We build 1U servers and network switches. Each has a row of small fans bolted to a sheet-metal wall behind the front panel. We need a 40 mm server cooling fan for that wall: an electric axial fan that blows air through one bay of the chassis. It runs day and night for years, in any attitude, in air warmed by the equipment ahead of it.

The host board sets the speed and watches it through a standard four-wire fan header. If something blocks the rotor, the fan must not overheat, and it must start again by itself once it is free. A technician changes a fan with the lid off, using only a screwdriver. Neighbouring equipment stands close on all sides, so the lead has to leave without getting between the fan and its wall. It may run along one side. We also want to be able to turn the lead toward either face.

| Need | Target or limit |
|---|---|
| Volume | 200,000 a year |
| Factory cost | €3.00 at most, with lead and plug |
| Space | 40 × 40 mm face, 28 mm deep |
| Mounting | M3 screws on a 32 mm square, from either face |
| Gap for the lead, one side | 1.5 mm |
| Mass with lead | 45 g at most |
| Free air flow | 3.0 l/s or more |
| Pressure at no flow | 35 Pa or more |
| Heat carried off | 30 W at 15 K air rise, against 15 Pa |
| Supply | 12 V ± 5 %; 0.2 A at most, blocked rotor included |
| Header | four ways at 2.54 mm; 25 kHz speed signal; two tachometer pulses a turn; up to 350 mm away |
| Air temperature | 0 to 60 °C |
| Moulded plastics | UL 94 V-0 |
| Life | 40,000 h continuous at 40 °C |

## Design

**How fast, and how big a hub**

The heat sets the air. 30 W at 15 K needs 30 / (1.2 × 1005 × 15) = 1.7 l/s, and the bay resists with 15 Pa. The free flow and no-flow pressure set the two ends of the fan's curve.

The 40 mm face fixes the duct. I make the bore 37.9 mm at the outlet, opening with the mould's draft to 38.4 mm before the inlet flare, and the impeller 36.8 mm across. The tip gap is then 0.66 mm at the blades' rear and 0.8 mm where the flare starts. At 6,000 rpm the tips move at 628 × 0.0184 = 11.6 m/s. I estimate 3.35 l/s free and 41 Pa at no flow, both still to be tested. Slower would be quieter, but flow falls with speed and pressure with its square: 5,000 rpm gives 2.8 l/s and 28 Pa, and misses both targets.

There are five blades. Each wraps its 72° pitch less a 0.3 mm gap, so no blade hides the next and the mould can part along the axis. At the tip a blade starts 26° from the plane of rotation and steepens to 42°. The hub widens from the nose to about 24 mm and squeezes the air as it goes.

Something has to hold the motor at the outlet. Plain struts would do, but the air leaves turning. At mid-blade, 41 Pa means about 41 / (1.2 × 9.7) = 3.5 m/s of swirl, which carries 0.6 × 3.5² = 7 Pa. Losing that would put me just under the 35 Pa limit, so the struts become seven curved vanes that turn the air back. With five blades and seven vanes, no two blades pass a vane at the same moment.

**A motor inside the hub**

The motor has to fit in the hub. With the rotor inside the stator, the back iron, slots and pole shoes would push the air gap in to a radius of about 5.6 mm. With the magnet outside, the gap lies near 8.7 mm. Torque goes with the square of that radius, so the inner rotor gives about 40 % as much. The magnet goes outside, in a steel yoke glued into the hub.

Cost decides the magnet and the winding. A neodymium ring would give more flux than I need. A four-pole bonded ferrite ring, 18 mm in the bore and 1.17 mm thick, should put about 11 µWb a pole through a stack 6 mm high. Four coils in series, 180 turns each, then give 4 × 200 Hz × 720 × 11 µWb = 6.3 V at full speed. The winding is 83 Ω, and about 48 mA should carry the load of some 0.5 N mm. With 200 turns, a hot winding on 11.4 V would bring the fan down to about 5,500 rpm and 34 Pa, just short of the pressure target.

Three phases would start more smoothly but need more switches and connections. One phase has a dead point, where current makes no torque. I shift each pole face 0.35 mm off centre, so that the gap tapers from 0.9 to 0.4 mm and the rotor parks beside the dead point.

The magnet is 9 mm long and stands 1.5 mm past the stack at each end. Its rear edge is 2 mm above the driver board, where a Hall latch reads it. A small controller on the board drives a bridge, follows the speed signal and rests the winding when no pole passes. It also stops the speed at 6,000 rpm: on 12 V the winding could reach about 6,300, which would only add noise.

**Two gaps, one tube**

Continuous running at any attitude rules out a sleeve bearing, whose oil has to last the 40,000 hours. I use two shielded 2 × 5 × 2.5 mm ball bearings, 13 mm apart. Small ball bearings rattle unless loaded, so a spring of 0.3 mm wire, squeezed from 5.3 to 3.5 mm, presses the hub and front inner ring apart. Its rate is about 1.16 N/mm, which gives 2.1 N. The rotor weighs about 0.1 N. The shaft's clip pulls the rear inner ring the other way through a small spacer, so neither bearing has play.

Bearing seats moulded straight into the frame would save a piece, but plastic creeps under the preload and shrinks unevenly. One turned brass tube holds both bearings and the stator. The 0.4 mm magnetic gap therefore doesn't depend on the frame moulding; only the wider tip gap does. The tube's foot is knurled and moulded into the frame.

**Frame and pieces at 200,000 a year**

Cost and mass both point to a moulded frame. It holds about 9 cm³ of material. Die-cast aluminium would add about (2.7 − 1.6) × 9 = 10 g and put a 40 g fan over its limit. Glass-filled PBT with a V-0 grade is stiff at 60 °C and lets one shot make the duct, vanes, motor base and wire comb. Between the flanges only the barrel and four 5.7 mm corner posts remain. The posts carry the screws' clamping from face to face. These open sides need four slides in the tool.

The impeller is the same PBT, moulded over the hardened stainless shaft. Its tool needs five slides, for the rooms between the blades' leading edges and the hub's cone. The yoke is drawn from 0.5 mm steel. The laminations are stamped in a progressive die that also pegs them into stacks, which saves a gluing step. The insulators are V-0 nylon 6. Bearings, magnet, clip, spacer, pins, plug and contacts are bought.

**Getting four wires out**

The lead is soldered on once the stator is in, through a hatch in the motor base. Each 0.9 mm wire is pressed into a 0.75 mm comb, which takes a tug before the solder does. The wires run behind a vane and snap through a 0.7 mm throat into a slot in the rear flange. They leave by the side and stay off both mounting faces. The front flange has the same slot with a 1.2 mm throat, so the lead can be turned toward either face. At 400 mm the lead reaches the header.

**Putting it together**

The bearings are bonded into the tube's two ends; a press fit would pinch the balls. The insulated stack is wound, gets its board, and is glued onto the tube against a shoulder. The rotor is glued up, magnetised and balanced with putty between the hub's ribs. After the lead is in, the spring goes on the shaft and the rotor is pushed home. Spacer and clip follow from the rear, the clip sliding in along a long pocket. A label closes the pocket and the hatch.

**Against the brief**

- Space: met, 40 × 40 × 28 mm. The nose stays 0.5 mm inside the inlet face.
- Mounting: met. The holes are 3.4 mm at their narrowest, on 32 mm, through both flanges. A screwdriver frees the fan, and its plug pulls off by hand.
- Side gap: met, with 0.9 mm wires lying side by side.
- Mass: met, under 40 g.
- Free flow and pressure: to be tested; neither is shown yet for the worst case. I expect 3.35 l/s and 41 Pa. At 11.4 V a cool winding should still just reach 6,000 rpm. A hot one has about 100 Ω. At 5,600 rpm the magnet then takes 5.9 V, the winding 0.042 × 100 = 4.2 V and the bridge about 1 V, which makes 11.1 V. So the fan holds at least 5,600 rpm there, for 3.1 l/s and 41 × (5,600 / 6,000)² = 35.7 Pa. That is only 2 % over the target and rests on my estimate of 41 Pa, so only the measured pressure can confirm it. The flow is nearly as close. If either falls short, the blades must be reshaped before release.
- Heat: to be tested. A straight line between the curve's ends gives 2.1 l/s at 15 Pa, or 38 W, and at 5,600 rpm 1.8 l/s, or 33 W; a real curve may sag there.
- Current: met by calculation, apart from the brief surge that charges the board's capacitor at switch-on. That surge stays open: I have to ask the buyer whether the 0.2 A covers it. If it does, the board needs a part that limits it. A blocked winding at 0 °C is about 76 Ω, so 12.6 / 76 = 0.17 A, plus a few milliamps for the board.
- Header: the four-way plug and 400 mm lead meet it. Speed control, tachometer, the winding's heat in a jam and the restart after it are to be tested with the controller's program on the chip.
- Temperature: to be tested.
- V-0 plastics: the grades chosen are V-0, but a rating holds only down to its listed thickness. Each grade's must be checked against its thinnest walls, 0.6 mm in the nylon insulators and about 0.7 mm in the PBT frame, before it is ordered.
- Life: to be tested.
- Cost at 200,000 a year: not costed. Pieces, tools and assembly have to be added up against the €3.00 before release. The ferrite magnet, single-phase winding, one-piece frame and self-stacking laminations serve it.

I accept some weak spots. Only the winding's resistance limits the current. Below the 6,000 rpm limit, speed follows the duty without correction. The drive uses several standard chips where a dedicated fan driver would need fewer, so that is the first place to look for savings. Both large moulds need slides. Nylon 6 melts near 220 °C, so the pins must be soldered quickly. A shock above about 20 g along the axis overcomes the preload for a moment. The shields and label keep out dust, not water.

design.py (build123d, millimetres) builds the pieces and their assembly, and ends with product, the parts list, where each made piece names the folder of its shop programs. Its other words: bodies: what moves as one, the first standing still; joins: how the copies of a body hold; joints: a tree, each at 0 in the pose drawn; springs: their two ends; cables: drawn only; order: each copy with the way it comes from, and how far; show: about six seconds of the product at work; stands: false if it is held, hung or bolted down; mounted: what a wall, door or bench holds; part_of: the larger machine; in_place: wound, tied or threaded where it sits; yearly: how many are made in a year; spec: the ratings, loads, sizes and flows of such a product; tools: tool points with their payload.

FILE: design.py
"""Server fan 40 x 40 x 28, 12 V, 6,000 rpm, four wires. Pieces are built about the fan's axis, z = 0 at the outlet face."""
from functools import cache
from math import radians, sqrt, tan

from build123d import *


# Frame; outline and holes are those of the fan 40 standard
SIZE, DEPTH, CORNER_R, FLANGE = 40, 28, 5, 3.8
HOLE_PITCH, HOLE_D, RING_D, RING_DEPTH = 32, 3.5, 4.8, 0.2
BARREL_R, POST_W, SEAM, EDGE = 20.6, 5.7, 0.2, 0.2
BORE_R, FLARE_R, FLARE_FLAT, FLARE_DEPTH, LAND_R = 18.95, 20.2, 19.3, 3.5, 2.7
SLOT_ANGLE, SLOT_L, SLOT_W, THROAT_W, THROAT_FLARE, LIP_R = -57.5, 4.1, 1.2, 1.2, 20, 0.2
SLOT_R = BARREL_R + 0.05 + SLOT_W / 2
DRAFT = 0.6
SLOPE = tan(radians(DRAFT))
VANES, VANE_WRAP, VANE_ANGLE = 7, 27, -54
VANE_H, VANE_T, VANE_BOW, SHUT_OFF = 7, 1.2, 0.9, 0.6
BASE_R, BASE_H, WALL = 12.4, 7.3, 1.2  # motor base
BOSS_R, BOSS_H = 4.6, 7  # round the bearing tube
POCKET_R, POCKET_L, POCKET_H = 3.3, 5, 3  # room for the clip and its applicator
LABEL_D, LABEL_T, RECESS = 21, 0.1, 0.3
MOTOR_ANGLE, HATCH_X, HATCH_L, HATCH_W = -65, 5.4, 4.2, 7.2  # the lead is soldered through a hatch under the label
COMB_GAP, FUNNEL_W, FUNNEL_H, NOTCH_W, NOTCH_H = 0.75, 1.2, 0.7, 4.5, 1.8  # a comb in the base's rim pinches each wire
REAR_THROAT_W = 0.7  # under a wire's thickness, so that the lead stays in its slot
KEY_D, KEY_ANGLE = 1.8, -70  # sets the board's angle

# Impeller
NOSE_Z, NOSE_R, NOSE_BLEND, SHOULDER_Z, SHOULDER_BLEND = 27.5, 6.6, 2.5, 21.6, 3
HUB_R, HUB_TAPER = 12, 3
WAIST_Z, WAIST_DRAFT = 20.3, 1.5  # behind the blades the hub narrows again, so that the core draws
HUB_Z = 8  # rear rim
GATE_D, GATE_DEPTH, PIP_D = 1.8, 0.3, 0.9
HUB_SEAM = [(7.6, 10), (8.7, 35), (9.8, 60)]  # radius, and angle ahead of the leading edge
BLADE_SEAM = [(9, -20), (18.3, -32)]  # the same across each blade
BLADES, TIP_R, ROOT_R, ROOT_BLEND, EDGE_OFFSET, BLADE_TURN = 5, 18.4, 5, 0.4, 0.8, 3
BLADE_GAP = 0.3  # each blade ends just short of the next, for the mould's shut-off
# at even steps from the leading edge: height of the mid-line and axial thickness at ROOT_R; the same at the tip
BLADE_ROWS = [(25.8, 1.0, 26.8, 0.8), (24.7, 1.6, 25.4, 1.1), (23.4, 2.0, 23.9, 1.1), (21.9, 2.2, 22.2, 1.2), (20.2, 2.3, 20.3, 1.2),
              (18.3, 2.3, 18.3, 1.2), (16.1, 2.3, 16.1, 1.2), (13.7, 2.2, 13.7, 1.2), (11.1, 2.0, 11.1, 1.2)]
TAIL_Z = BLADE_ROWS[-1][0]
HUB_BOSS_R, HUB_BOSS_Z, RIB_T, RIB_R = 2.2, 22, 0.9, 8
CRUSH_D, CRUSH_FIT = 1, 0.08  # five crush ribs centre the yoke in its glue

# Shaft, bearings and spring
SHAFT_D, SHAFT_FIT, SHAFT_Z, SHAFT_TOP, SHAFT_CHAMFER = 2, 0.01, 1.3, 26, 0.3  # the inner rings slide, so that the spring can load them
KNURL_D, KNURL_Z = 2.2, 22.8  # the end that the hub is moulded over
GROOVE_D, CLIP_D, CLIP_T, CLIP_GAP = 1.5, 4, 0.4, 1.3  # DIN 6799 1.5
GROOVE_W = 0.5  # the narrowest blade
BEARING_D, BEARING_W, INNER_D, OUTER_BORE, SHIELD, RACE_D, BALL_D = 5, 2.5, 2.9, 4.3, 0.15, 3.4, 0.8  # MR52ZZ
REAR_BEARING_Z, FRONT_BEARING_Z = POCKET_H, 16
SPACER_D, SPACER_BORE, SPACER_T = 2.8, 2.05, 0.5  # bears on the inner ring alone and keeps the clip off the shield
CLIP_Z = REAR_BEARING_Z - SPACER_T - CLIP_T
SEAT_D = BEARING_D + 0.02  # for retaining compound: a press fit would pinch the balls
TUBE_D, FOOT_D, TUBE_BORE, TUBE_CHAMFER, LOCK_Z, LOCK_W, LOCK_D = 6.6, 7.4, 4.4, 0.2, 5.2, 0.8, 6.6
TUBE_TOP = FRONT_BEARING_Z + BEARING_W
SPRING_WIRE, SPRING_D, SPRING_COILS, SPRING_FREE = 0.3, 2.7, 5, 5.3  # 2 N of preload; the shaft centres it on the inner ring
SPRING_L = HUB_BOSS_Z - TUBE_TOP

# Motor
GLUE = 0.03
YOKE_D, YOKE_H, YOKE_T, YOKE_BEND, YOKE_HOLE = 21.4, 10.5, 0.5, 1, 16
MAGNET_BORE, MAGNET_H = 18, 9
POLES, SHEETS, SHEET_T = 4, 12, 0.5
# the rotor parks 8 degrees past the dead point, and 22 mA pull it over the 0.2 N mm of cogging
POLE_R, POLE_SHIFT = 8.35, 0.35  # the gap tapers from 0.9 to 0.4 along each pole
CORE_R, SHOE_R, TOOTH_W, OPENING, PUNCH_R = 4.5, 7.5, 2.6, 1.2, 0.25
PEG_D, PEG_H, PEG_R, PEG_FIT = 1, 0.25, 4.8, 0.02  # half-sheared pegs interlock the sheets
STACK_H = SHEETS * SHEET_T
STACK_Z = HUB_Z + (MAGNET_H - STACK_H) / 2
LINER, LINER_PLAY, SKIRT, CHEEK, COVER_R, COIL_T = 0.6, 0.1, 2.8, 1.3, 8.2, 1.2  # insulators and coils
POST_D, POST_R, WRAP, PIN_D, PIN_L, PIN_Z = 1.7, 7.75, 0.8, 0.5, 4.5, 4.4  # terminal pins and their posts
LEG_D, LEG_ANGLE = 1.2, -20  # the board's seat
# 11 uWb a pole give 6.3 V at 6,000 rpm; 48 mA then carry the 0.47 N mm of air, bearings and iron
TURNS, MAGNET_WIRE, WINDING_OHMS = 180, 0.07, 83
BOARD_D, BOARD_BORE, BOARD_T, BOARD_Z = 21.8, 9.8, 0.8, 5.2
PAD_X, PAD_PITCH, PAD_HOLE, PIN_HOLE = 7.5, 1.8, 0.6, 0.7
STATOR_TURN, PIN_TEETH = 55, (2, 3, 0)  # two pins end the winding; the third only anchors the board, beyond the lead
PIN_AT = [Vector(POST_R, 0).rotate(Axis.Z, STATOR_TURN + k * 360 / POLES) for k in PIN_TEETH]
HALL_R, HALL_ADVANCE = 8.3, 3  # the Hall latch lies just before a slot; the parked rotor gives it 9 mT

# Lead and plug: 2510 type, for the four-wire PWM fan header
WAYS, PITCH, WIRE_D, HANK_R = 4, 2.54, 0.9, 17  # 28 AWG, 400 long
PLUG_W, PLUG_L, PLUG_H, PLUG_WALL, KEY_RIB, RAMP_H = 10.8, 12.8, 4.8, 0.8, 1, 0.6
CONTACT_W, CONTACT_L, HEADER_PIN, WINDOW_Y, WINDOW_L = 1.9, 10, 0.64, 3, 2.4

ON_Z = (Align.CENTER, Align.CENTER, Align.MIN)
FROM_AXIS = (Align.MIN, Align.CENTER)


def turned(*points):
    """The solid of revolution of an outline of (radius, z)."""
    with BuildPart() as part:
        with BuildSketch(Plane.XZ):
            Polygon(*points, align=None)
        revolve()
    return part.part


@cache
def frame_blank():
    """The frame's outside: two flanges, the barrel and four corner posts."""
    with BuildPart() as recess:
        with BuildSketch(Plane.XY.offset(FLANGE)):
            with Locations((POST_W / sqrt(2), 0)):
                Rectangle(SIZE, SIZE, rotation=-45, align=Align.MIN)
            Circle(BARREL_R, mode=Mode.SUBTRACT)
        extrude(amount=DEPTH - 2 * FLANGE)
        with BuildSketch(Plane.YZ.offset(SIZE / 2)):
            with Locations((0, DEPTH / 2)):
                Rectangle(SIZE, DEPTH - 2 * FLANGE)
        extrude(amount=-SIZE / 4, taper=1, mode=Mode.INTERSECT)
    with BuildPart() as blank:
        with BuildSketch(Plane.XY.offset(FLANGE)):
            RectangleRounded(SIZE, SIZE, CORNER_R)
        extrude(amount=DEPTH - FLANGE)
        chamfer(faces().sort_by(Axis.Z)[-1].edges(), EDGE)
        with PolarLocations(0, 4):
            add(recess.part, mode=Mode.SUBTRACT)
        with BuildSketch(Plane.XY.offset(FLANGE)):
            RectangleRounded(SIZE, SIZE, CORNER_R - SEAM)
        extrude(amount=-FLANGE, taper=DRAFT)
    return blank.part


@cache
def vanes(lee=False):
    """The outlet vanes, which meet the swirl and turn it toward the axis; with lee, the rooms behind them."""
    with BuildPart() as vane:
        for r in (BASE_R - 2 * WALL, BARREL_R):
            half = r * tan(radians(VANE_WRAP / 2))
            nose, tail = (-half, VANE_H - VANE_T), (half - VANE_T, 0)
            with BuildSketch(Plane.YZ.offset(r)):
                with BuildLine():
                    if lee:
                        SagittaArc(nose, (half - VANE_T / 2, 0), VANE_BOW * 1.3)
                        Polyline(nose, (-half - SHUT_OFF, 0), (half - VANE_T / 2, 0))
                    else:
                        SagittaArc(nose, tail, VANE_BOW)
                        SagittaArc((-half, VANE_H), (half, 0), VANE_BOW * 1.1)
                        Line(nose, (-half, VANE_H))
                        Line(tail, (half, 0))
                make_face()
        loft(ruled=True)
        add(turned((BASE_R - WALL / 2, -1), (BORE_R + 0.5, -1), (BORE_R + 0.5, DEPTH), (BASE_R - WALL / 2, DEPTH)), mode=Mode.INTERSECT)
    with BuildPart() as ring:
        with PolarLocations(0, VANES, VANE_ANGLE):
            add(vane.part)
    return ring.part


@cache
def wire_way():
    """Open to the rear: the hatch under the board's pads, the comb with its funnels, and the notch from the bore to the cable slot."""
    with BuildPart() as way:
        with BuildSketch(Plane.XY.rotated((0, 0, MOTOR_ANGLE))):
            with Locations((HATCH_X, 0)):
                Rectangle(HATCH_L, HATCH_W, align=FROM_AXIS)
        with BuildSketch(Plane.XY.rotated((0, 0, SLOT_ANGLE))):
            with Locations((BORE_R - 0.5, 0)):
                Rectangle(SLOT_R - BORE_R + 0.5, NOTCH_W, align=FROM_AXIS)
        extrude(amount=NOTCH_H, taper=3)
        with BuildSketch(Plane.YZ.rotated((0, 0, MOTOR_ANGLE)).offset(PAD_X)):
            with GridLocations(PAD_PITCH, 0, WAYS, 1):
                side = [(FUNNEL_W / 2, 0), (COMB_GAP / 2, FUNNEL_H), (COMB_GAP / 2, NOTCH_H)]
                Polygon(*side, *[(-y, z) for y, z in reversed(side)], align=None)
        extrude(amount=BASE_R + 0.1 - PAD_X)
    return way.part


def clip_pocket(wall=0):
    """The room behind the rear bearing, drawn out on the side away from the lead; with wall, its outside."""
    with BuildPart() as pocket:
        with BuildSketch(Plane.XY.offset(RECESS).rotated((0, 0, MOTOR_ANGLE))):
            with Locations((-POCKET_L / 2, 0)):
                SlotCenterToCenter(POCKET_L, 2 * (POCKET_R + wall))
        extrude(amount=POCKET_H - RECESS + wall, taper=2)
    return pocket.part


def cable_slot(throat):
    """The T in a flange; its throat opens outward like a funnel."""
    lip = throat - THROAT_W
    with BuildSketch() as slot:
        with Locations((SLOT_R, 0)):
            RectangleRounded(SLOT_W, SLOT_L, SLOT_W / 2 - 0.05)
        with Locations((SLOT_R + SLOT_W / 2, 0)):
            Polygon((-SLOT_W / 2, lip), (-SLOT_W / 2, -THROAT_W), (0, -THROAT_W), (3, -THROAT_W - 3 * tan(radians(THROAT_FLARE))), (3, lip), align=None)
        fillet([vertices().sort_by_distance((SLOT_R + SLOT_W / 2, y))[0] for y in (lip, -THROAT_W)], LIP_R)
    return slot.sketch


@cache
def make_frame():
    flare_z, holes = DEPTH - FLARE_DEPTH, GridLocations(HOLE_PITCH, HOLE_PITCH, 2, 2).locations
    throat_r, floor, cup_r = BORE_R + flare_z * SLOPE, RECESS + WALL, BASE_R - WALL
    with BuildPart() as flare:
        with Locations((0, 0, flare_z)):
            Cone(throat_r, FLARE_R, FLARE_DEPTH, align=ON_Z)
        with BuildSketch(Plane.XY.offset(DEPTH)):
            Rectangle(2 * FLARE_FLAT, 2 * FLARE_FLAT)
        extrude(amount=-FLARE_DEPTH, taper=DRAFT, mode=Mode.INTERSECT)
        with Locations(*holes):
            Cylinder(LAND_R, DEPTH, align=ON_Z, mode=Mode.SUBTRACT)
    with BuildPart() as lee:
        add(turned((BASE_R - 0.2, 0), (BORE_R + 0.2, 0), (BORE_R + 0.2 - VANE_H * SLOPE, VANE_H), (BASE_R - 0.2 + VANE_H * SLOPE, VANE_H)))
        add(vanes(lee=True), mode=Mode.INTERSECT)
    with BuildPart() as frame:
        add(frame_blank())
        # air passage, inlet flare and vanes
        add(turned((BASE_R, 0), (BORE_R, 0), (throat_r, flare_z), (0, flare_z), (0, BOSS_H), (BOSS_R, BOSS_H),
                   (BOSS_R + 0.1, floor), (cup_r, floor), (cup_r + 0.1, BASE_H), (BASE_R - BASE_H * SLOPE, BASE_H)), mode=Mode.SUBTRACT)
        add([flare.part, lee.part], mode=Mode.SUBTRACT)
        add(vanes())
        # label recess, clip pocket, bearing tube, and the board's key
        add(clip_pocket(WALL))
        Cone(LABEL_D / 2 + 0.3, LABEL_D / 2 + 0.2, RECESS, align=ON_Z, mode=Mode.SUBTRACT)
        add([clip_pocket(), tube_blank()], mode=Mode.SUBTRACT)
        with Locations((0, 0, floor)), PolarLocations(cup_r, 1, MOTOR_ANGLE + KEY_ANGLE):
            Cone(KEY_D / 2 + 0.05, KEY_D / 2 - 0.05, BOARD_Z + BOARD_T - floor, align=ON_Z)
        # screw holes with their ejector rings
        mouth = HOLE_D / 2 + DEPTH / 2 * SLOPE - 0.05
        with Locations(*holes):
            add(turned((0, 0), (mouth, 0), (HOLE_D / 2 - 0.05, DEPTH / 2), (mouth, DEPTH - RING_DEPTH), (RING_D / 2, DEPTH - RING_DEPTH),
                       (RING_D / 2, DEPTH), (0, DEPTH)), mode=Mode.SUBTRACT)
        # cable slots in both flanges, and the wires' way to the rear one
        for z, way, throat in ((FLANGE + 0.2, -1, REAR_THROAT_W), (DEPTH - FLANGE - 0.2, 1, THROAT_W)):
            with BuildSketch(Plane.XY.offset(z)):
                add(cable_slot(throat), rotation=SLOT_ANGLE)
            extrude(amount=way * (FLANGE + 0.2), taper=-DRAFT, mode=Mode.SUBTRACT)
        add(wire_way(), mode=Mode.SUBTRACT)
    return frame.part


@cache
def blade(lee=0):
    """One blade, lofted through its rulings; with lee, the room behind it out to that radius."""
    sections, last, floor = [], len(BLADE_ROWS) - 1, TAIL_Z - 1.5
    for k, (root_z, root_t, tip_z, tip_t) in enumerate(BLADE_ROWS):
        side = EDGE_OFFSET + BLADE_GAP * k / last
        tip = sqrt(TIP_R**2 - side**2)
        if lee:
            low, high, lean = (root_z, tip_z, 0) if k else (root_z - root_t / 2, tip_z - tip_t / 2, BLADE_GAP / (NOSE_Z - HUB_Z))
            high = low + (high - low) * (lee - ROOT_R) / (tip - ROOT_R)
            corners = [(ROOT_R, side, low), (lee, side, high), (lee, side + lean * (high - floor), floor), (ROOT_R, side + lean * (low - floor), floor)]
        else:
            corners = [(ROOT_R, side, root_z + root_t / 2), (tip, side, tip_z + tip_t / 2), (tip, side, tip_z - tip_t / 2), (ROOT_R, side, root_z - root_t / 2)]
        sections.append(Wire.make_polygon(corners).rotate(Axis.Z, BLADE_TURN - 360 / BLADES * k / last))
    return Solid.make_loft(sections)


@cache
def hub_blank():
    """The hub's outside. Its draft runs toward the nose in front of the blades, and toward the rim behind them."""
    slope = tan(radians(WAIST_DRAFT))
    rim = HUB_R - (WAIST_Z - HUB_Z) * slope
    skin = turned((HUB_R, WAIST_Z), (rim, HUB_Z), (HUB_R + 1, HUB_Z), (HUB_R + 1, WAIST_Z))
    with BuildPart() as hub:
        with BuildSketch(Plane.XZ):
            Polygon((0, TAIL_Z), (HUB_R + (SHOULDER_Z - TAIL_Z) * tan(radians(HUB_TAPER)), TAIL_Z), (HUB_R, SHOULDER_Z), (NOSE_R, NOSE_Z), (0, NOSE_Z), align=None)
            fillet(vertices().sort_by_distance((NOSE_R, NOSE_Z))[0], NOSE_BLEND)
            fillet(vertices().sort_by_distance((HUB_R, SHOULDER_Z))[0], SHOULDER_BLEND)
        revolve()
        with PolarLocations(0, BLADES):
            add(blade(lee=TIP_R) & skin, mode=Mode.SUBTRACT)
        add(turned((0, HUB_Z), (rim, HUB_Z), (HUB_R - (WAIST_Z - TAIL_Z) * slope, TAIL_Z), (0, TAIL_Z)))
    return hub.part


@cache
def hub_room():
    """The hollow of the hub: yoke seat with its crush ribs, shaft boss, and ribs whose pockets take the balancing putty."""
    seat_r, seat_z, roof = YOKE_D / 2 + GLUE, HUB_Z + YOKE_H, NOSE_Z - WALL
    with BuildPart() as ribs:
        with BuildSketch(Plane.XY.offset(seat_z)):
            with PolarLocations(1.5, BLADES):
                Rectangle(seat_r - 1, RIB_T, align=FROM_AXIS)
        extrude(amount=NOSE_Z - seat_z, taper=-DRAFT)
        add(turned((0, seat_z), (RIB_R, seat_z), (HUB_BOSS_R + 1, HUB_BOSS_Z + 0.5), (0, HUB_BOSS_Z + 0.5)), mode=Mode.SUBTRACT)
    with BuildPart() as room:
        add(turned((0, HUB_Z), (seat_r + 0.15, HUB_Z), (seat_r, seat_z - 1),
                   (seat_r - 0.2, SHOULDER_Z - 0.4), (NOSE_R - 0.7, roof), (HUB_BOSS_R + 0.4, roof), (HUB_BOSS_R + 0.1, roof - 0.3),
                   (HUB_BOSS_R, HUB_BOSS_Z), (0, HUB_BOSS_Z)))
        add(ribs.part, mode=Mode.SUBTRACT)
        with PolarLocations((YOKE_D - CRUSH_FIT + CRUSH_D) / 2, BLADES):
            add(turned((0, HUB_Z), (CRUSH_D / 2, HUB_Z + 2), (CRUSH_D / 2, seat_z + 0.2), (0, seat_z + 0.2)), mode=Mode.SUBTRACT)
    return room.part


@cache
def make_impeller():
    with BuildPart() as seam:
        with BuildSketch(Plane.XY.offset(SHOULDER_Z)):
            SlotArc(Edge.make_three_point_arc(*[Vector(r, 0).rotate(Axis.Z, BLADE_TURN + angle) for r, angle in HUB_SEAM]), SEAM)
        extrude(amount=NOSE_Z - SHOULDER_Z)
        add(Pos(0, 0, SEAM / 2) * hub_blank(), mode=Mode.INTERSECT)
    with BuildPart() as blade_seam:
        with BuildSketch(Plane.XY.offset(TAIL_Z)):
            SlotArc(Edge.make_line(*[Vector(r, 0).rotate(Axis.Z, BLADE_TURN + angle) for r, angle in BLADE_SEAM]), SEAM)
        extrude(amount=NOSE_Z - TAIL_Z)
        add(Pos(0, 0, SEAM) * blade(), mode=Mode.INTERSECT)
    with BuildPart() as impeller:
        add(hub_blank())
        with PolarLocations(0, BLADES):
            add(blade())
        fronts = faces().filter_by(lambda face: face.normal_at().Z > 0.2).filter_by(GeomType.BSPLINE).sort_by(SortBy.AREA)[-BLADES:]
        fillet([edge for edge in fronts.edges() if hub_blank().distance_to(edge @ 0.5) < 0.01], ROOT_BLEND)
        with PolarLocations(0, BLADES):
            add(seam.part)
            add(blade_seam.part)
        add([hub_room(), make_shaft()], mode=Mode.SUBTRACT)
        # dimple round the gate
        add(turned((PIP_D / 2, NOSE_Z), (PIP_D / 2 + 0.05, NOSE_Z - GATE_DEPTH), (GATE_D / 2 - 0.15, NOSE_Z - GATE_DEPTH), (GATE_D / 2, NOSE_Z)), mode=Mode.SUBTRACT)
    return impeller.part


@cache
def make_shaft():
    with BuildPart() as shaft:
        with Locations((0, 0, SHAFT_Z)):
            Cylinder((SHAFT_D - SHAFT_FIT) / 2, KNURL_Z - SHAFT_Z, align=ON_Z)
        with Locations((0, 0, KNURL_Z)):
            Cylinder(KNURL_D / 2, SHAFT_TOP - KNURL_Z, align=ON_Z)
        rims = edges().filter_by(GeomType.CIRCLE).sort_by(Axis.Z)
        chamfer([rims[0], rims[-1]], SHAFT_CHAMFER)
        with BuildSketch(Plane.XZ):
            with Locations((GROOVE_D / 2, CLIP_Z)):
                Rectangle(SHAFT_D, GROOVE_W, align=Align.MIN)
        revolve(mode=Mode.SUBTRACT)
    return shaft.part


@cache
def tube_blank():
    """The tube's outside: a knurled foot with a locking groove, and the stator's seat."""
    foot, c = FOOT_D / 2, TUBE_CHAMFER
    return turned((0, POCKET_H), (foot, POCKET_H), (foot, LOCK_Z), (LOCK_D / 2, LOCK_Z), (LOCK_D / 2, LOCK_Z + LOCK_W), (foot, LOCK_Z + LOCK_W),
                  (foot, STACK_Z), (TUBE_D / 2, STACK_Z), (TUBE_D / 2, TUBE_TOP - c), (TUBE_D / 2 - c, TUBE_TOP), (0, TUBE_TOP))


@cache
def make_bearing_tube():
    seat, bore, c, shoulder = SEAT_D / 2, TUBE_BORE / 2, TUBE_CHAMFER, REAR_BEARING_Z + BEARING_W
    with BuildPart() as tube:
        add(tube_blank())
        add(turned((0, POCKET_H), (seat + c, POCKET_H), (seat, POCKET_H + c), (seat, shoulder), (bore, shoulder), (bore, FRONT_BEARING_Z),
                   (seat, FRONT_BEARING_Z), (seat, TUBE_TOP - c), (seat + c, TUBE_TOP), (0, TUBE_TOP)), mode=Mode.SUBTRACT)
    return tube.part


def ring(outside, bore, height):
    with BuildPart() as part:
        with BuildSketch():
            Circle(outside / 2)
            Circle(bore / 2, mode=Mode.SUBTRACT)
        extrude(amount=height)
    return part.part


def make_inner_ring():
    with BuildPart() as inner:
        add(ring(INNER_D, SHAFT_D, BEARING_W))
        with Locations((0, 0, BEARING_W / 2)):
            Torus(RACE_D / 2, BALL_D / 2, mode=Mode.SUBTRACT)
    return inner.part

def make_outer_ring():
    """With the balls and both shields."""
    with BuildPart() as outer:
        add(ring(BEARING_D, OUTER_BORE, BEARING_W))
        with Locations((0, 0, SHIELD)):
            add(ring(OUTER_BORE, INNER_D + 0.1, BEARING_W - 2 * SHIELD))
        with Locations((0, 0, BEARING_W / 2)):
            Torus(RACE_D / 2, BALL_D / 2 - 0.005)
    return outer.part


def make_spring():
    return ring(SPRING_D, SPRING_D - 2 * SPRING_WIRE, SPRING_L)


def make_spacer():
    return ring(SPACER_D, SPACER_BORE, SPACER_T)

def make_clip():
    with BuildPart() as clip:
        add(ring(CLIP_D, GROOVE_D, CLIP_T))
        Box(CLIP_D, CLIP_GAP, CLIP_T, align=(*FROM_AXIS, Align.MIN), mode=Mode.SUBTRACT)
    return clip.part


def make_yoke():
    with BuildPart() as yoke:
        Cylinder(YOKE_D / 2, YOKE_H, align=ON_Z)
        fillet(faces().sort_by(Axis.Z)[-1].edges(), YOKE_BEND + YOKE_T)
        offset(amount=-YOKE_T, openings=faces().sort_by(Axis.Z)[0])
        Hole(YOKE_HOLE / 2)
    return yoke.part


def make_magnet():
    return ring(YOKE_D - 2 * (YOKE_T + GLUE), MAGNET_BORE, MAGNET_H)


def pole_arcs(radius):
    """Four arcs, each a little off centre: the outline of the pole faces, or of what follows them."""
    with BuildSketch() as pole:
        with Locations((0, POLE_SHIFT)):
            Circle(radius)
        Rectangle(2 * radius, 2 * radius, rotation=-45, align=Align.MIN, mode=Mode.INTERSECT)
    with BuildSketch() as poles:
        with PolarLocations(0, POLES):
            add(pole.sketch)
    return poles.sketch


def winding_slots(lining=0):
    """The four slots between the teeth, made smaller all round by lining. They are handed, so the insulators refuse a stack that is upside down."""
    with BuildSketch() as slots:
        add(pole_arcs(SHOE_R - lining))
        Circle(CORE_R + lining, mode=Mode.SUBTRACT)
        with PolarLocations(0, POLES):
            Rectangle(POLE_R, TOOTH_W + 2 * lining, align=FROM_AXIS, mode=Mode.SUBTRACT)
        fillet(vertices().filter_by(lambda corner: min(abs(corner.X), abs(corner.Y)) < TOOTH_W), 2 * PUNCH_R)
        with PolarLocations(SHOE_R - 1.5, POLES, 180 / POLES):
            Rectangle(3.5, OPENING, align=FROM_AXIS)
    return slots.sketch


def make_end_lamination():
    """The first sheet of each stack is pierced, so that the stacks leave the die apart."""
    with BuildPart() as sheet:
        with BuildSketch():
            add(pole_arcs(POLE_R))
            add(winding_slots(), mode=Mode.SUBTRACT)
            Circle(TUBE_D / 2 + GLUE, mode=Mode.SUBTRACT)
            with PolarLocations(PEG_R, POLES):
                Circle(PEG_D / 2, mode=Mode.SUBTRACT)
        extrude(amount=SHEET_T)
    return sheet.part


def make_lamination():
    with BuildPart() as sheet:
        add(make_end_lamination())
        with Locations((0, 0, -PEG_H)), PolarLocations(PEG_R, POLES):
            Cylinder((PEG_D + PEG_FIT) / 2, SHEET_T, align=ON_Z)
    return sheet.part


def make_upper_insulator():
    """z = 0 lies on the stack; the skirts line its slots, the cheeks keep the coils in."""
    lined = LINER + LINER_PLAY
    with BuildPart() as cover:
        with BuildSketch():
            Circle(COVER_R)
            Circle(FOOT_D / 2 + 0.2, mode=Mode.SUBTRACT)
            add(winding_slots(lined), mode=Mode.SUBTRACT)
        extrude(amount=LINER)
        with BuildSketch():
            add(winding_slots(LINER_PLAY))
            add(winding_slots(lined), mode=Mode.SUBTRACT)
        extrude(amount=-SKIRT)
        with BuildSketch(Plane.XY.offset(LINER)):
            add(pole_arcs(SHOE_R))
            add(pole_arcs(SHOE_R - LINER), mode=Mode.SUBTRACT)
            Circle(CORE_R + LINER - 0.1)
            Circle(CORE_R - 0.1, mode=Mode.SUBTRACT)
            add(winding_slots(lined), mode=Mode.SUBTRACT)
        extrude(amount=CHEEK)
    return cover.part


def terminal_pins():
    """The pins, where they lie in the lower insulator."""
    return [Rot(0, 0, k * 360 / POLES) * Pos(POST_R, 0, PIN_Z - STACK_Z) * make_pin() for k in PIN_TEETH]


def make_lower_insulator():
    """Four legs seat the board; three shorter posts are moulded over the pins and leave room for the wire's wrap."""
    stand, pins = STACK_Z - BOARD_Z - BOARD_T, terminal_pins()
    hanging = (Align.CENTER, Align.CENTER, Align.MAX)
    with BuildPart() as cover:
        add(make_upper_insulator())
        mirror(about=Plane.XY, mode=Mode.REPLACE)
        with PolarLocations(POST_R, POLES, LEG_ANGLE):
            Cone(LEG_D / 2 - 0.04, LEG_D / 2, stand, align=hanging)
        with Locations(*[Vector(POST_R, 0).rotate(Axis.Z, k * 360 / POLES) for k in PIN_TEETH]):
            Cone(POST_D / 2 - 0.04, POST_D / 2, stand - WRAP, align=hanging)
        add(pins, mode=Mode.SUBTRACT)
    return cover.part


def make_coil():
    """The four are one wire, wound in alternate directions."""
    lined = LINER + LINER_PLAY
    with BuildPart() as coil:
        with BuildSketch(Plane.YZ):
            RectangleRounded(TOOTH_W + 2 * (lined + COIL_T), STACK_H + 2 * (LINER + COIL_T), COIL_T)
            Rectangle(TOOTH_W + 2 * lined, STACK_H + 2 * LINER, mode=Mode.SUBTRACT)
        extrude(amount=SHOE_R)
        with BuildSketch():
            add(pole_arcs(SHOE_R - lined - 0.1))
            Circle(CORE_R + lined + 0.1, mode=Mode.SUBTRACT)
        extrude(amount=STACK_H, both=True, mode=Mode.INTERSECT)
    return coil.part


def make_pin():
    return Cylinder(PIN_D / 2, PIN_L, align=ON_Z)


def make_board():
    with BuildPart() as board:
        with BuildSketch():
            Circle(BOARD_D / 2)
            Circle(BOARD_BORE / 2, mode=Mode.SUBTRACT)
            with PolarLocations(BASE_R - WALL, 1, KEY_ANGLE):
                Circle(KEY_D / 2 + 0.15, mode=Mode.SUBTRACT)
            with Locations(*PIN_AT):
                Circle(PIN_HOLE / 2, mode=Mode.SUBTRACT)
            with Locations((PAD_X, 0)), GridLocations(0, PAD_PITCH, 1, WAYS):
                Circle(PAD_HOLE / 2, mode=Mode.SUBTRACT)
        extrude(amount=BOARD_T)
    return board.part


def make_label():
    return Cylinder(LABEL_D / 2, LABEL_T, align=ON_Z)


def make_plug():
    """The wires enter at y = 0, the header's pins at the far end; the ribs flank ground, 12 V and tachometer, and the ramp for the header's tab."""
    from_end = (Align.CENTER, Align.MIN, Align.MIN)
    with BuildPart() as plug:
        Box(PLUG_W, PLUG_L, PLUG_H, align=from_end)
        with Locations((2 * PITCH - 0.3, PLUG_L / 3, PLUG_H), (-PITCH, PLUG_L / 3, PLUG_H)):
            Box(KEY_RIB, PLUG_L * 2 / 3, KEY_RIB, align=from_end)
        with BuildSketch(Plane.YZ.offset(-PITCH)):
            Polygon((PLUG_L, PLUG_H), (PLUG_L - 3 * RAMP_H, PLUG_H + RAMP_H), (PLUG_L - 4 * RAMP_H, PLUG_H), align=None)
        extrude(amount=3 * PITCH - 0.3)
        with GridLocations(PITCH, 0, WAYS, 1):
            with Locations((0, 0, PLUG_WALL)):
                Box(CONTACT_W + 0.1, PLUG_L - PLUG_WALL, PLUG_H - 2 * PLUG_WALL, align=from_end, mode=Mode.SUBTRACT)
            with Locations((0, 0, PLUG_H / 2)):
                Box(HEADER_PIN + 0.4, PLUG_L, HEADER_PIN + 0.4, align=from_end, mode=Mode.SUBTRACT)
            with Locations((0, PLUG_L - WINDOW_Y - WINDOW_L, 0)):
                Box(CONTACT_W - 0.4, WINDOW_L, PLUG_WALL, align=from_end, mode=Mode.SUBTRACT)
    return plug.part


def make_contact():
    """Crimp barrel, leaf and latching barb, where they lie in the plug."""
    tip, barb, top = PLUG_L - PLUG_WALL, PLUG_L - WINDOW_Y - WINDOW_L, PLUG_H / 2 + 0.2
    with BuildPart() as contact:
        with BuildSketch(Plane.YZ):
            Polygon((tip - CONTACT_L, PLUG_WALL), (tip, PLUG_WALL), (tip, top - 0.6), (barb + 1, top), (barb, top - 0.8),
                    (tip - CONTACT_L, top - 0.2), align=None)
        extrude(amount=CONTACT_W / 2, both=True)
        with BuildSketch(Plane.YZ):
            Polygon((barb, PLUG_WALL), (barb, PLUG_WALL - 0.4), (barb + 2, PLUG_WALL), align=None)
        extrude(amount=CONTACT_W / 4, both=True)
    return contact.part


# The fan is bolted up with its inlet to the front and the lead passing under it; the board's x points at the comb
FAN = Location((0, DEPTH, SIZE / 2 + WIRE_D + 0.3), (90, 0, 0))
MOTOR, SLOT = FAN * Rot(0, 0, MOTOR_ANGLE), FAN * Rot(0, 0, SLOT_ANGLE)
STATOR = MOTOR * Rot(0, 0, STATOR_TURN) * Pos(0, 0, STACK_Z)
PLUG = Pos(-5, DEPTH + 48, 0) * Rot(0, 0, 90)
BEARINGS = [FAN * Pos(0, 0, z) for z in (REAR_BEARING_Z, FRONT_BEARING_Z)]

if __name__ == "__main__":
    lamination = make_lamination()
    assembly = Compound(children=[
        FAN * make_frame(),  # Frame-1
        FAN * make_bearing_tube(),  # Bearing tube-1
        FAN * Rot(0, 0, -BLADE_TURN) * make_impeller(),  # Impeller-1
        FAN * make_shaft(),  # Shaft-1
        FAN * Pos(0, 0, HUB_Z) * make_yoke(),  # Yoke-1
        FAN * Pos(0, 0, HUB_Z) * make_magnet(),  # Magnet ring-1
        *[place * make_outer_ring() for place in BEARINGS],  # Bearing outer ring
        *[place * make_inner_ring() for place in BEARINGS],  # Bearing inner ring
        FAN * Pos(0, 0, TUBE_TOP) * make_spring(),  # Preload spring-1
        FAN * Pos(0, 0, CLIP_Z + CLIP_T) * make_spacer(),  # Spacer ring-1
        MOTOR * Pos(0, 0, CLIP_Z) * make_clip(),  # Retaining clip-1
        STATOR * make_end_lamination(),  # End lamination-1
        *[STATOR * Pos(0, 0, k * SHEET_T) * lamination for k in range(1, SHEETS)],  # Lamination
        STATOR * Pos(0, 0, STACK_H) * make_upper_insulator(),  # Upper insulator-1
        STATOR * make_lower_insulator(),  # Lower insulator-1
        *[STATOR * Pos(0, 0, STACK_H / 2) * tooth * make_coil() for tooth in PolarLocations(0, POLES)],  # Coil
        *[STATOR * pin for pin in terminal_pins()],  # Terminal pin
        MOTOR * Pos(0, 0, BOARD_Z) * make_board(),  # Driver board-1
        FAN * Pos(0, 0, RECESS - LABEL_T) * make_label(),  # Label-1
        PLUG * make_plug(),  # Plug housing-1
        *[PLUG * way * make_contact() for way in GridLocations(PITCH, 0, WAYS, 1)],  # Plug contact
    ])


def copies(name, count):
    return [f"{name}-{k + 1}" for k in range(count)]


def spot(place, point, way=None):
    """A cable's point on the frame, given in the coordinates of place."""
    at = (place * Pos(*point)).position
    return ["frame", list(at)] + ([list((place * Pos(*way)).position - place.position)] if way else [])


def lead(k):
    """Wire k, from its pad through the comb, which grips it, behind a vane and forward through the rear flange's slot."""
    side = k - (WAYS - 1) / 2
    y, z, r = side * WIRE_D, NOTCH_H - 0.55, HANK_R - side * WIRE_D
    hank = Pos(0, DEPTH + HANK_R + 5, WIRE_D / 2)
    under = [spot(Pos((SLOT * Pos(SLOT_R, y)).position.X, DEPTH), (0, -back, WIRE_D / 2), (0, 1, 0)) for back in (FLANGE + 1, 0)]
    turns = [spot(hank * Rot(0, 0, 90 * n), (r, 0, n * WIRE_D / 3.5), (0, 1, 0)) for n in range(13)]
    comb = [spot(MOTOR, (x, side * PAD_PITCH, z), (1, 0, 0)) for x in (HATCH_X + HATCH_L, BASE_R)]
    return [spot(MOTOR, (PAD_X, side * PAD_PITCH, BOARD_Z), (0, 0, -1)), *comb,
            spot(SLOT, (BORE_R + 0.5, y, z), (1, 0, 0)), spot(SLOT, (SLOT_R, y, FLANGE), (0, 0, 1)), *under, *turns,
            spot(PLUG, (-side * PITCH, 0, PLUG_H / 3), (0, 1, 0)), spot(PLUG, (-side * PITCH, PLUG_L - PLUG_WALL - CONTACT_L, PLUG_H / 3), (0, 1, 0))]


def winding_links():
    """The magnet wire from the first pin through all four coils to the second."""
    r, z, pin_z = (CORE_R + SHOE_R) / 2, -LINER - COIL_T, BOARD_Z + BOARD_T + WRAP / 2 - STACK_Z
    teeth = [STATOR * Rot(0, 0, (PIN_TEETH[1] + k) * 360 / POLES) for k in range(POLES)]
    ends = [[spot(t, (POST_R - PIN_D / 2, 0, pin_z), (-1, 0, 0)), spot(t, (r, 0, z), (0, 0, 1))] for t in (teeth[0], teeth[-1])]
    return ends + [[spot(a, (r, 1.5, z), (0, 1, -0.3)), spot(b, (r, -1.5, z), (0, 1, 0.3))] for a, b in zip(teeth, teeth[1:])]


STACK = ["End lamination-1", *copies("Lamination", SHEETS - 1)]
COILS, PINS, CONTACTS = copies("Coil", POLES), copies("Terminal pin", len(PIN_AT)), copies("Plug contact", WAYS)
FRONT, REAR = [0, -1, 0], [0, 1, 0]
BEARING = {"bought": "ball bearing MR52ZZ 2 x 5 x 2.5", "material": "bearing steel 100Cr6", "finish": "steel"}

product = {
    "name": "Server fan 40 x 40 x 28, 12 V 1.2 W, 6000 rpm, 7.1 CFM 41 Pa",
    "yearly": 200000,
    "pieces": {
        "Frame": {"folder": "frame", "material": "PBT-GF30 V0", "finish": "#2b2b2c plastic"},
        "Impeller": {"folder": "impeller", "material": "PBT-GF30 V0", "finish": "#2b2b2c plastic"},
        "Bearing tube": {"folder": "bearing_tube", "material": "brass C360", "finish": "brass"},
        "Shaft": {"folder": "shaft", "material": "stainless steel 420", "finish": "stainless steel"},
        "Yoke": {"folder": "yoke", "material": "steel DC01", "finish": "zinc steel"},
        "Lamination": {"folder": "lamination", "material": "electrical steel M400-50A", "finish": "steel"},  # insulated on both faces as sold
        "End lamination": {"folder": "end_lamination", "material": "electrical steel M400-50A", "finish": "steel"},  # from the same strip and die
        "Upper insulator": {"folder": "upper_insulator", "material": "PA6 V0", "finish": "black plastic"},
        "Lower insulator": {"folder": "lower_insulator", "material": "PA6 V0", "finish": "black plastic"},
        "Preload spring": {"folder": "spring", "material": "spring steel", "finish": "steel"},
        "Driver board": {"folder": "board", "material": "FR4", "finish": "green plastic"},
        "Label": {"folder": "label", "material": "PET", "finish": "black plastic"},
        "Bearing outer ring": {**BEARING, "grams": 0.14},
        "Bearing inner ring": {**BEARING, "grams": 0.06},
        "Spacer ring": {"bought": "bearing spacer ring 2 x 2.8 x 0.5", "material": "stainless steel 304", "finish": "stainless steel", "grams": 0.01},
        "Retaining clip": {"bought": "DIN6799 1.5"},
        "Magnet ring": {"bought": "ring magnet 20.3 x 18 x 9, bonded ferrite 0.24 T, 4 poles", "finish": "dark grey paint", "grams": 2.3},
        # only the wire is bought; the coils are wound on the stator
        "Coil": {"bought": f"enamelled copper wire {MAGNET_WIRE}, {TURNS} turns", "material": "copper", "finish": "copper", "grams": 0.2},
        "Terminal pin": {"bought": "terminal pin 0.5 x 4.5, tinned brass", "material": "brass C260", "finish": "tin", "grams": 0.01},
        "Plug housing": {"bought": "fan plug housing 2510, 4 ways, 2.54 pitch", "material": "PA6 V0", "finish": "black plastic", "grams": 0.4},
        "Plug contact": {"bought": "crimp contact 2510, tinned, 3 A", "material": "phosphor bronze", "finish": "tin", "grams": 0.06},
    },
    # the inner rings, spacer and spring turn with the shaft by the preload's friction; balancing putty is left out
    "bodies": {"frame": ["Frame-1"],
               "rotor": ["Impeller-1", "Shaft-1", "Yoke-1", "Magnet ring-1", "Preload spring-1", "Spacer ring-1", "Retaining clip-1",
                         *copies("Bearing inner ring", 2)]},
    "joins": [
        ["Frame-1", "Bearing tube-1", "overmould"], ["Impeller-1", "Shaft-1", "overmould"],
        ["Yoke-1", "Impeller-1", "glue"], ["Magnet ring-1", "Yoke-1", "glue"], ["Retaining clip-1", "Shaft-1", "snap"],
        *[[outer, "Bearing tube-1", "glue"] for outer in copies("Bearing outer ring", 2)],
        *[[sheet, "Bearing tube-1", "glue"] for sheet in STACK],
        *[[a, b, "press"] for a, b in zip(STACK, STACK[1:])],  # by their pegs, in the die
        *[[coil, cover, "tie"] for coil in COILS for cover in ("Upper insulator-1", "Lower insulator-1")],
        *[["Lower insulator-1", pin, "overmould"] for pin in PINS],
        *[[pin, "Driver board-1", "solder"] for pin in PINS],
        *[[contact, "Plug housing-1", "snap"] for contact in CONTACTS],
        ["Label-1", "Frame-1", "glue"],
    ],
    "joints": [{"name": "spin", "type": "hinge", "on": "frame", "moves": "rotor", "at": list(FAN.position), "axis": FRONT}],
    "springs": [{"copy": "Preload spring-1", "from": ["rotor", list((FAN * Pos(0, 0, TUBE_TOP)).position)],
                 "to": ["rotor", list((FAN * Pos(0, 0, HUB_BOSS_Z)).position)]}],
    # the lead is soldered in the board and crimped in the contacts; the winding's ends are wrapped and soldered on the pins
    "cables": [*[{"d": WIRE_D, "finish": "black plastic", "through": lead(k)} for k in range(WAYS)],
               *[{"d": MAGNET_WIRE + 0.01, "finish": "copper", "through": link} for link in winding_links()]],
    # frame, lower insulator and impeller are not slid onto their inserts but moulded round them
    "order": [
        {"put": ["Bearing tube-1"]},
        {"put": ["Frame-1"], "from": REAR, "travel": 30},
        {"put": ["Bearing outer ring-1", "Bearing inner ring-1"], "from": REAR, "travel": 8},
        {"put": ["Bearing outer ring-2", "Bearing inner ring-2"], "from": FRONT, "travel": 15},
        {"group": "stack", "steps": [{"put": STACK[:1]}, *[{"put": [sheet], "from": FRONT, "travel": 2} for sheet in STACK[1:]]]},
        {"group": "stator", "steps": [
            {"put": PINS},
            {"put": ["Lower insulator-1"], "from": FRONT, "travel": 6},
            {"put": ["@stack"], "from": FRONT, "travel": 8},
            {"put": ["Upper insulator-1"], "from": FRONT, "travel": 8},
            {"put": COILS, "in_place": "wound"},
            {"put": ["Driver board-1"], "from": REAR, "travel": 6}]},
        {"put": ["@stator"], "from": FRONT, "travel": 30},
        {"group": "rotor", "steps": [
            {"put": ["Shaft-1"]},
            {"put": ["Impeller-1"], "from": FRONT, "travel": 20},
            {"put": ["Yoke-1"], "from": REAR, "travel": 20},
            {"put": ["Magnet ring-1"], "from": REAR, "travel": 20},
            {"put": ["Preload spring-1"], "from": REAR, "travel": 25}]},
        {"put": ["@rotor"], "from": FRONT, "travel": 30},
        {"put": ["Spacer ring-1"], "from": REAR, "travel": 5},
        {"put": ["Retaining clip-1"], "path": [list(MOTOR.x_axis.direction * -3), [0, 6, 0]]},
        {"put": ["Label-1"], "from": REAR, "travel": 5},
        {"put": ["Plug housing-1"], "from": [0, 0, 1], "travel": 10},
        {"put": CONTACTS, "from": [1, 0, 0], "travel": 13},
    ],
    "show": [{"move": {"spin": 360}, "seconds": 2}, {"move": {"spin": 3600}, "seconds": 4, "steady": True}],
    "part_of": "1U server", "stands": False, "mounted": ["Frame-1"],
    "spec": {
        "size": [SIZE, None, SIZE], "grams": 40, "volts": 12, "watts": 1.2, "rpm": 6000, "celsius": [-10, 70],
        "mates": [["Frame-1", "fan 40"], ["Plug housing-1", "four-wire PWM fan header"]],
        "swap": {"pull": FRONT, "grip": "Frame-1", "tools": True},
        "air": {"in": FRONT, "watts": 35, "rise": 15},
    },
}
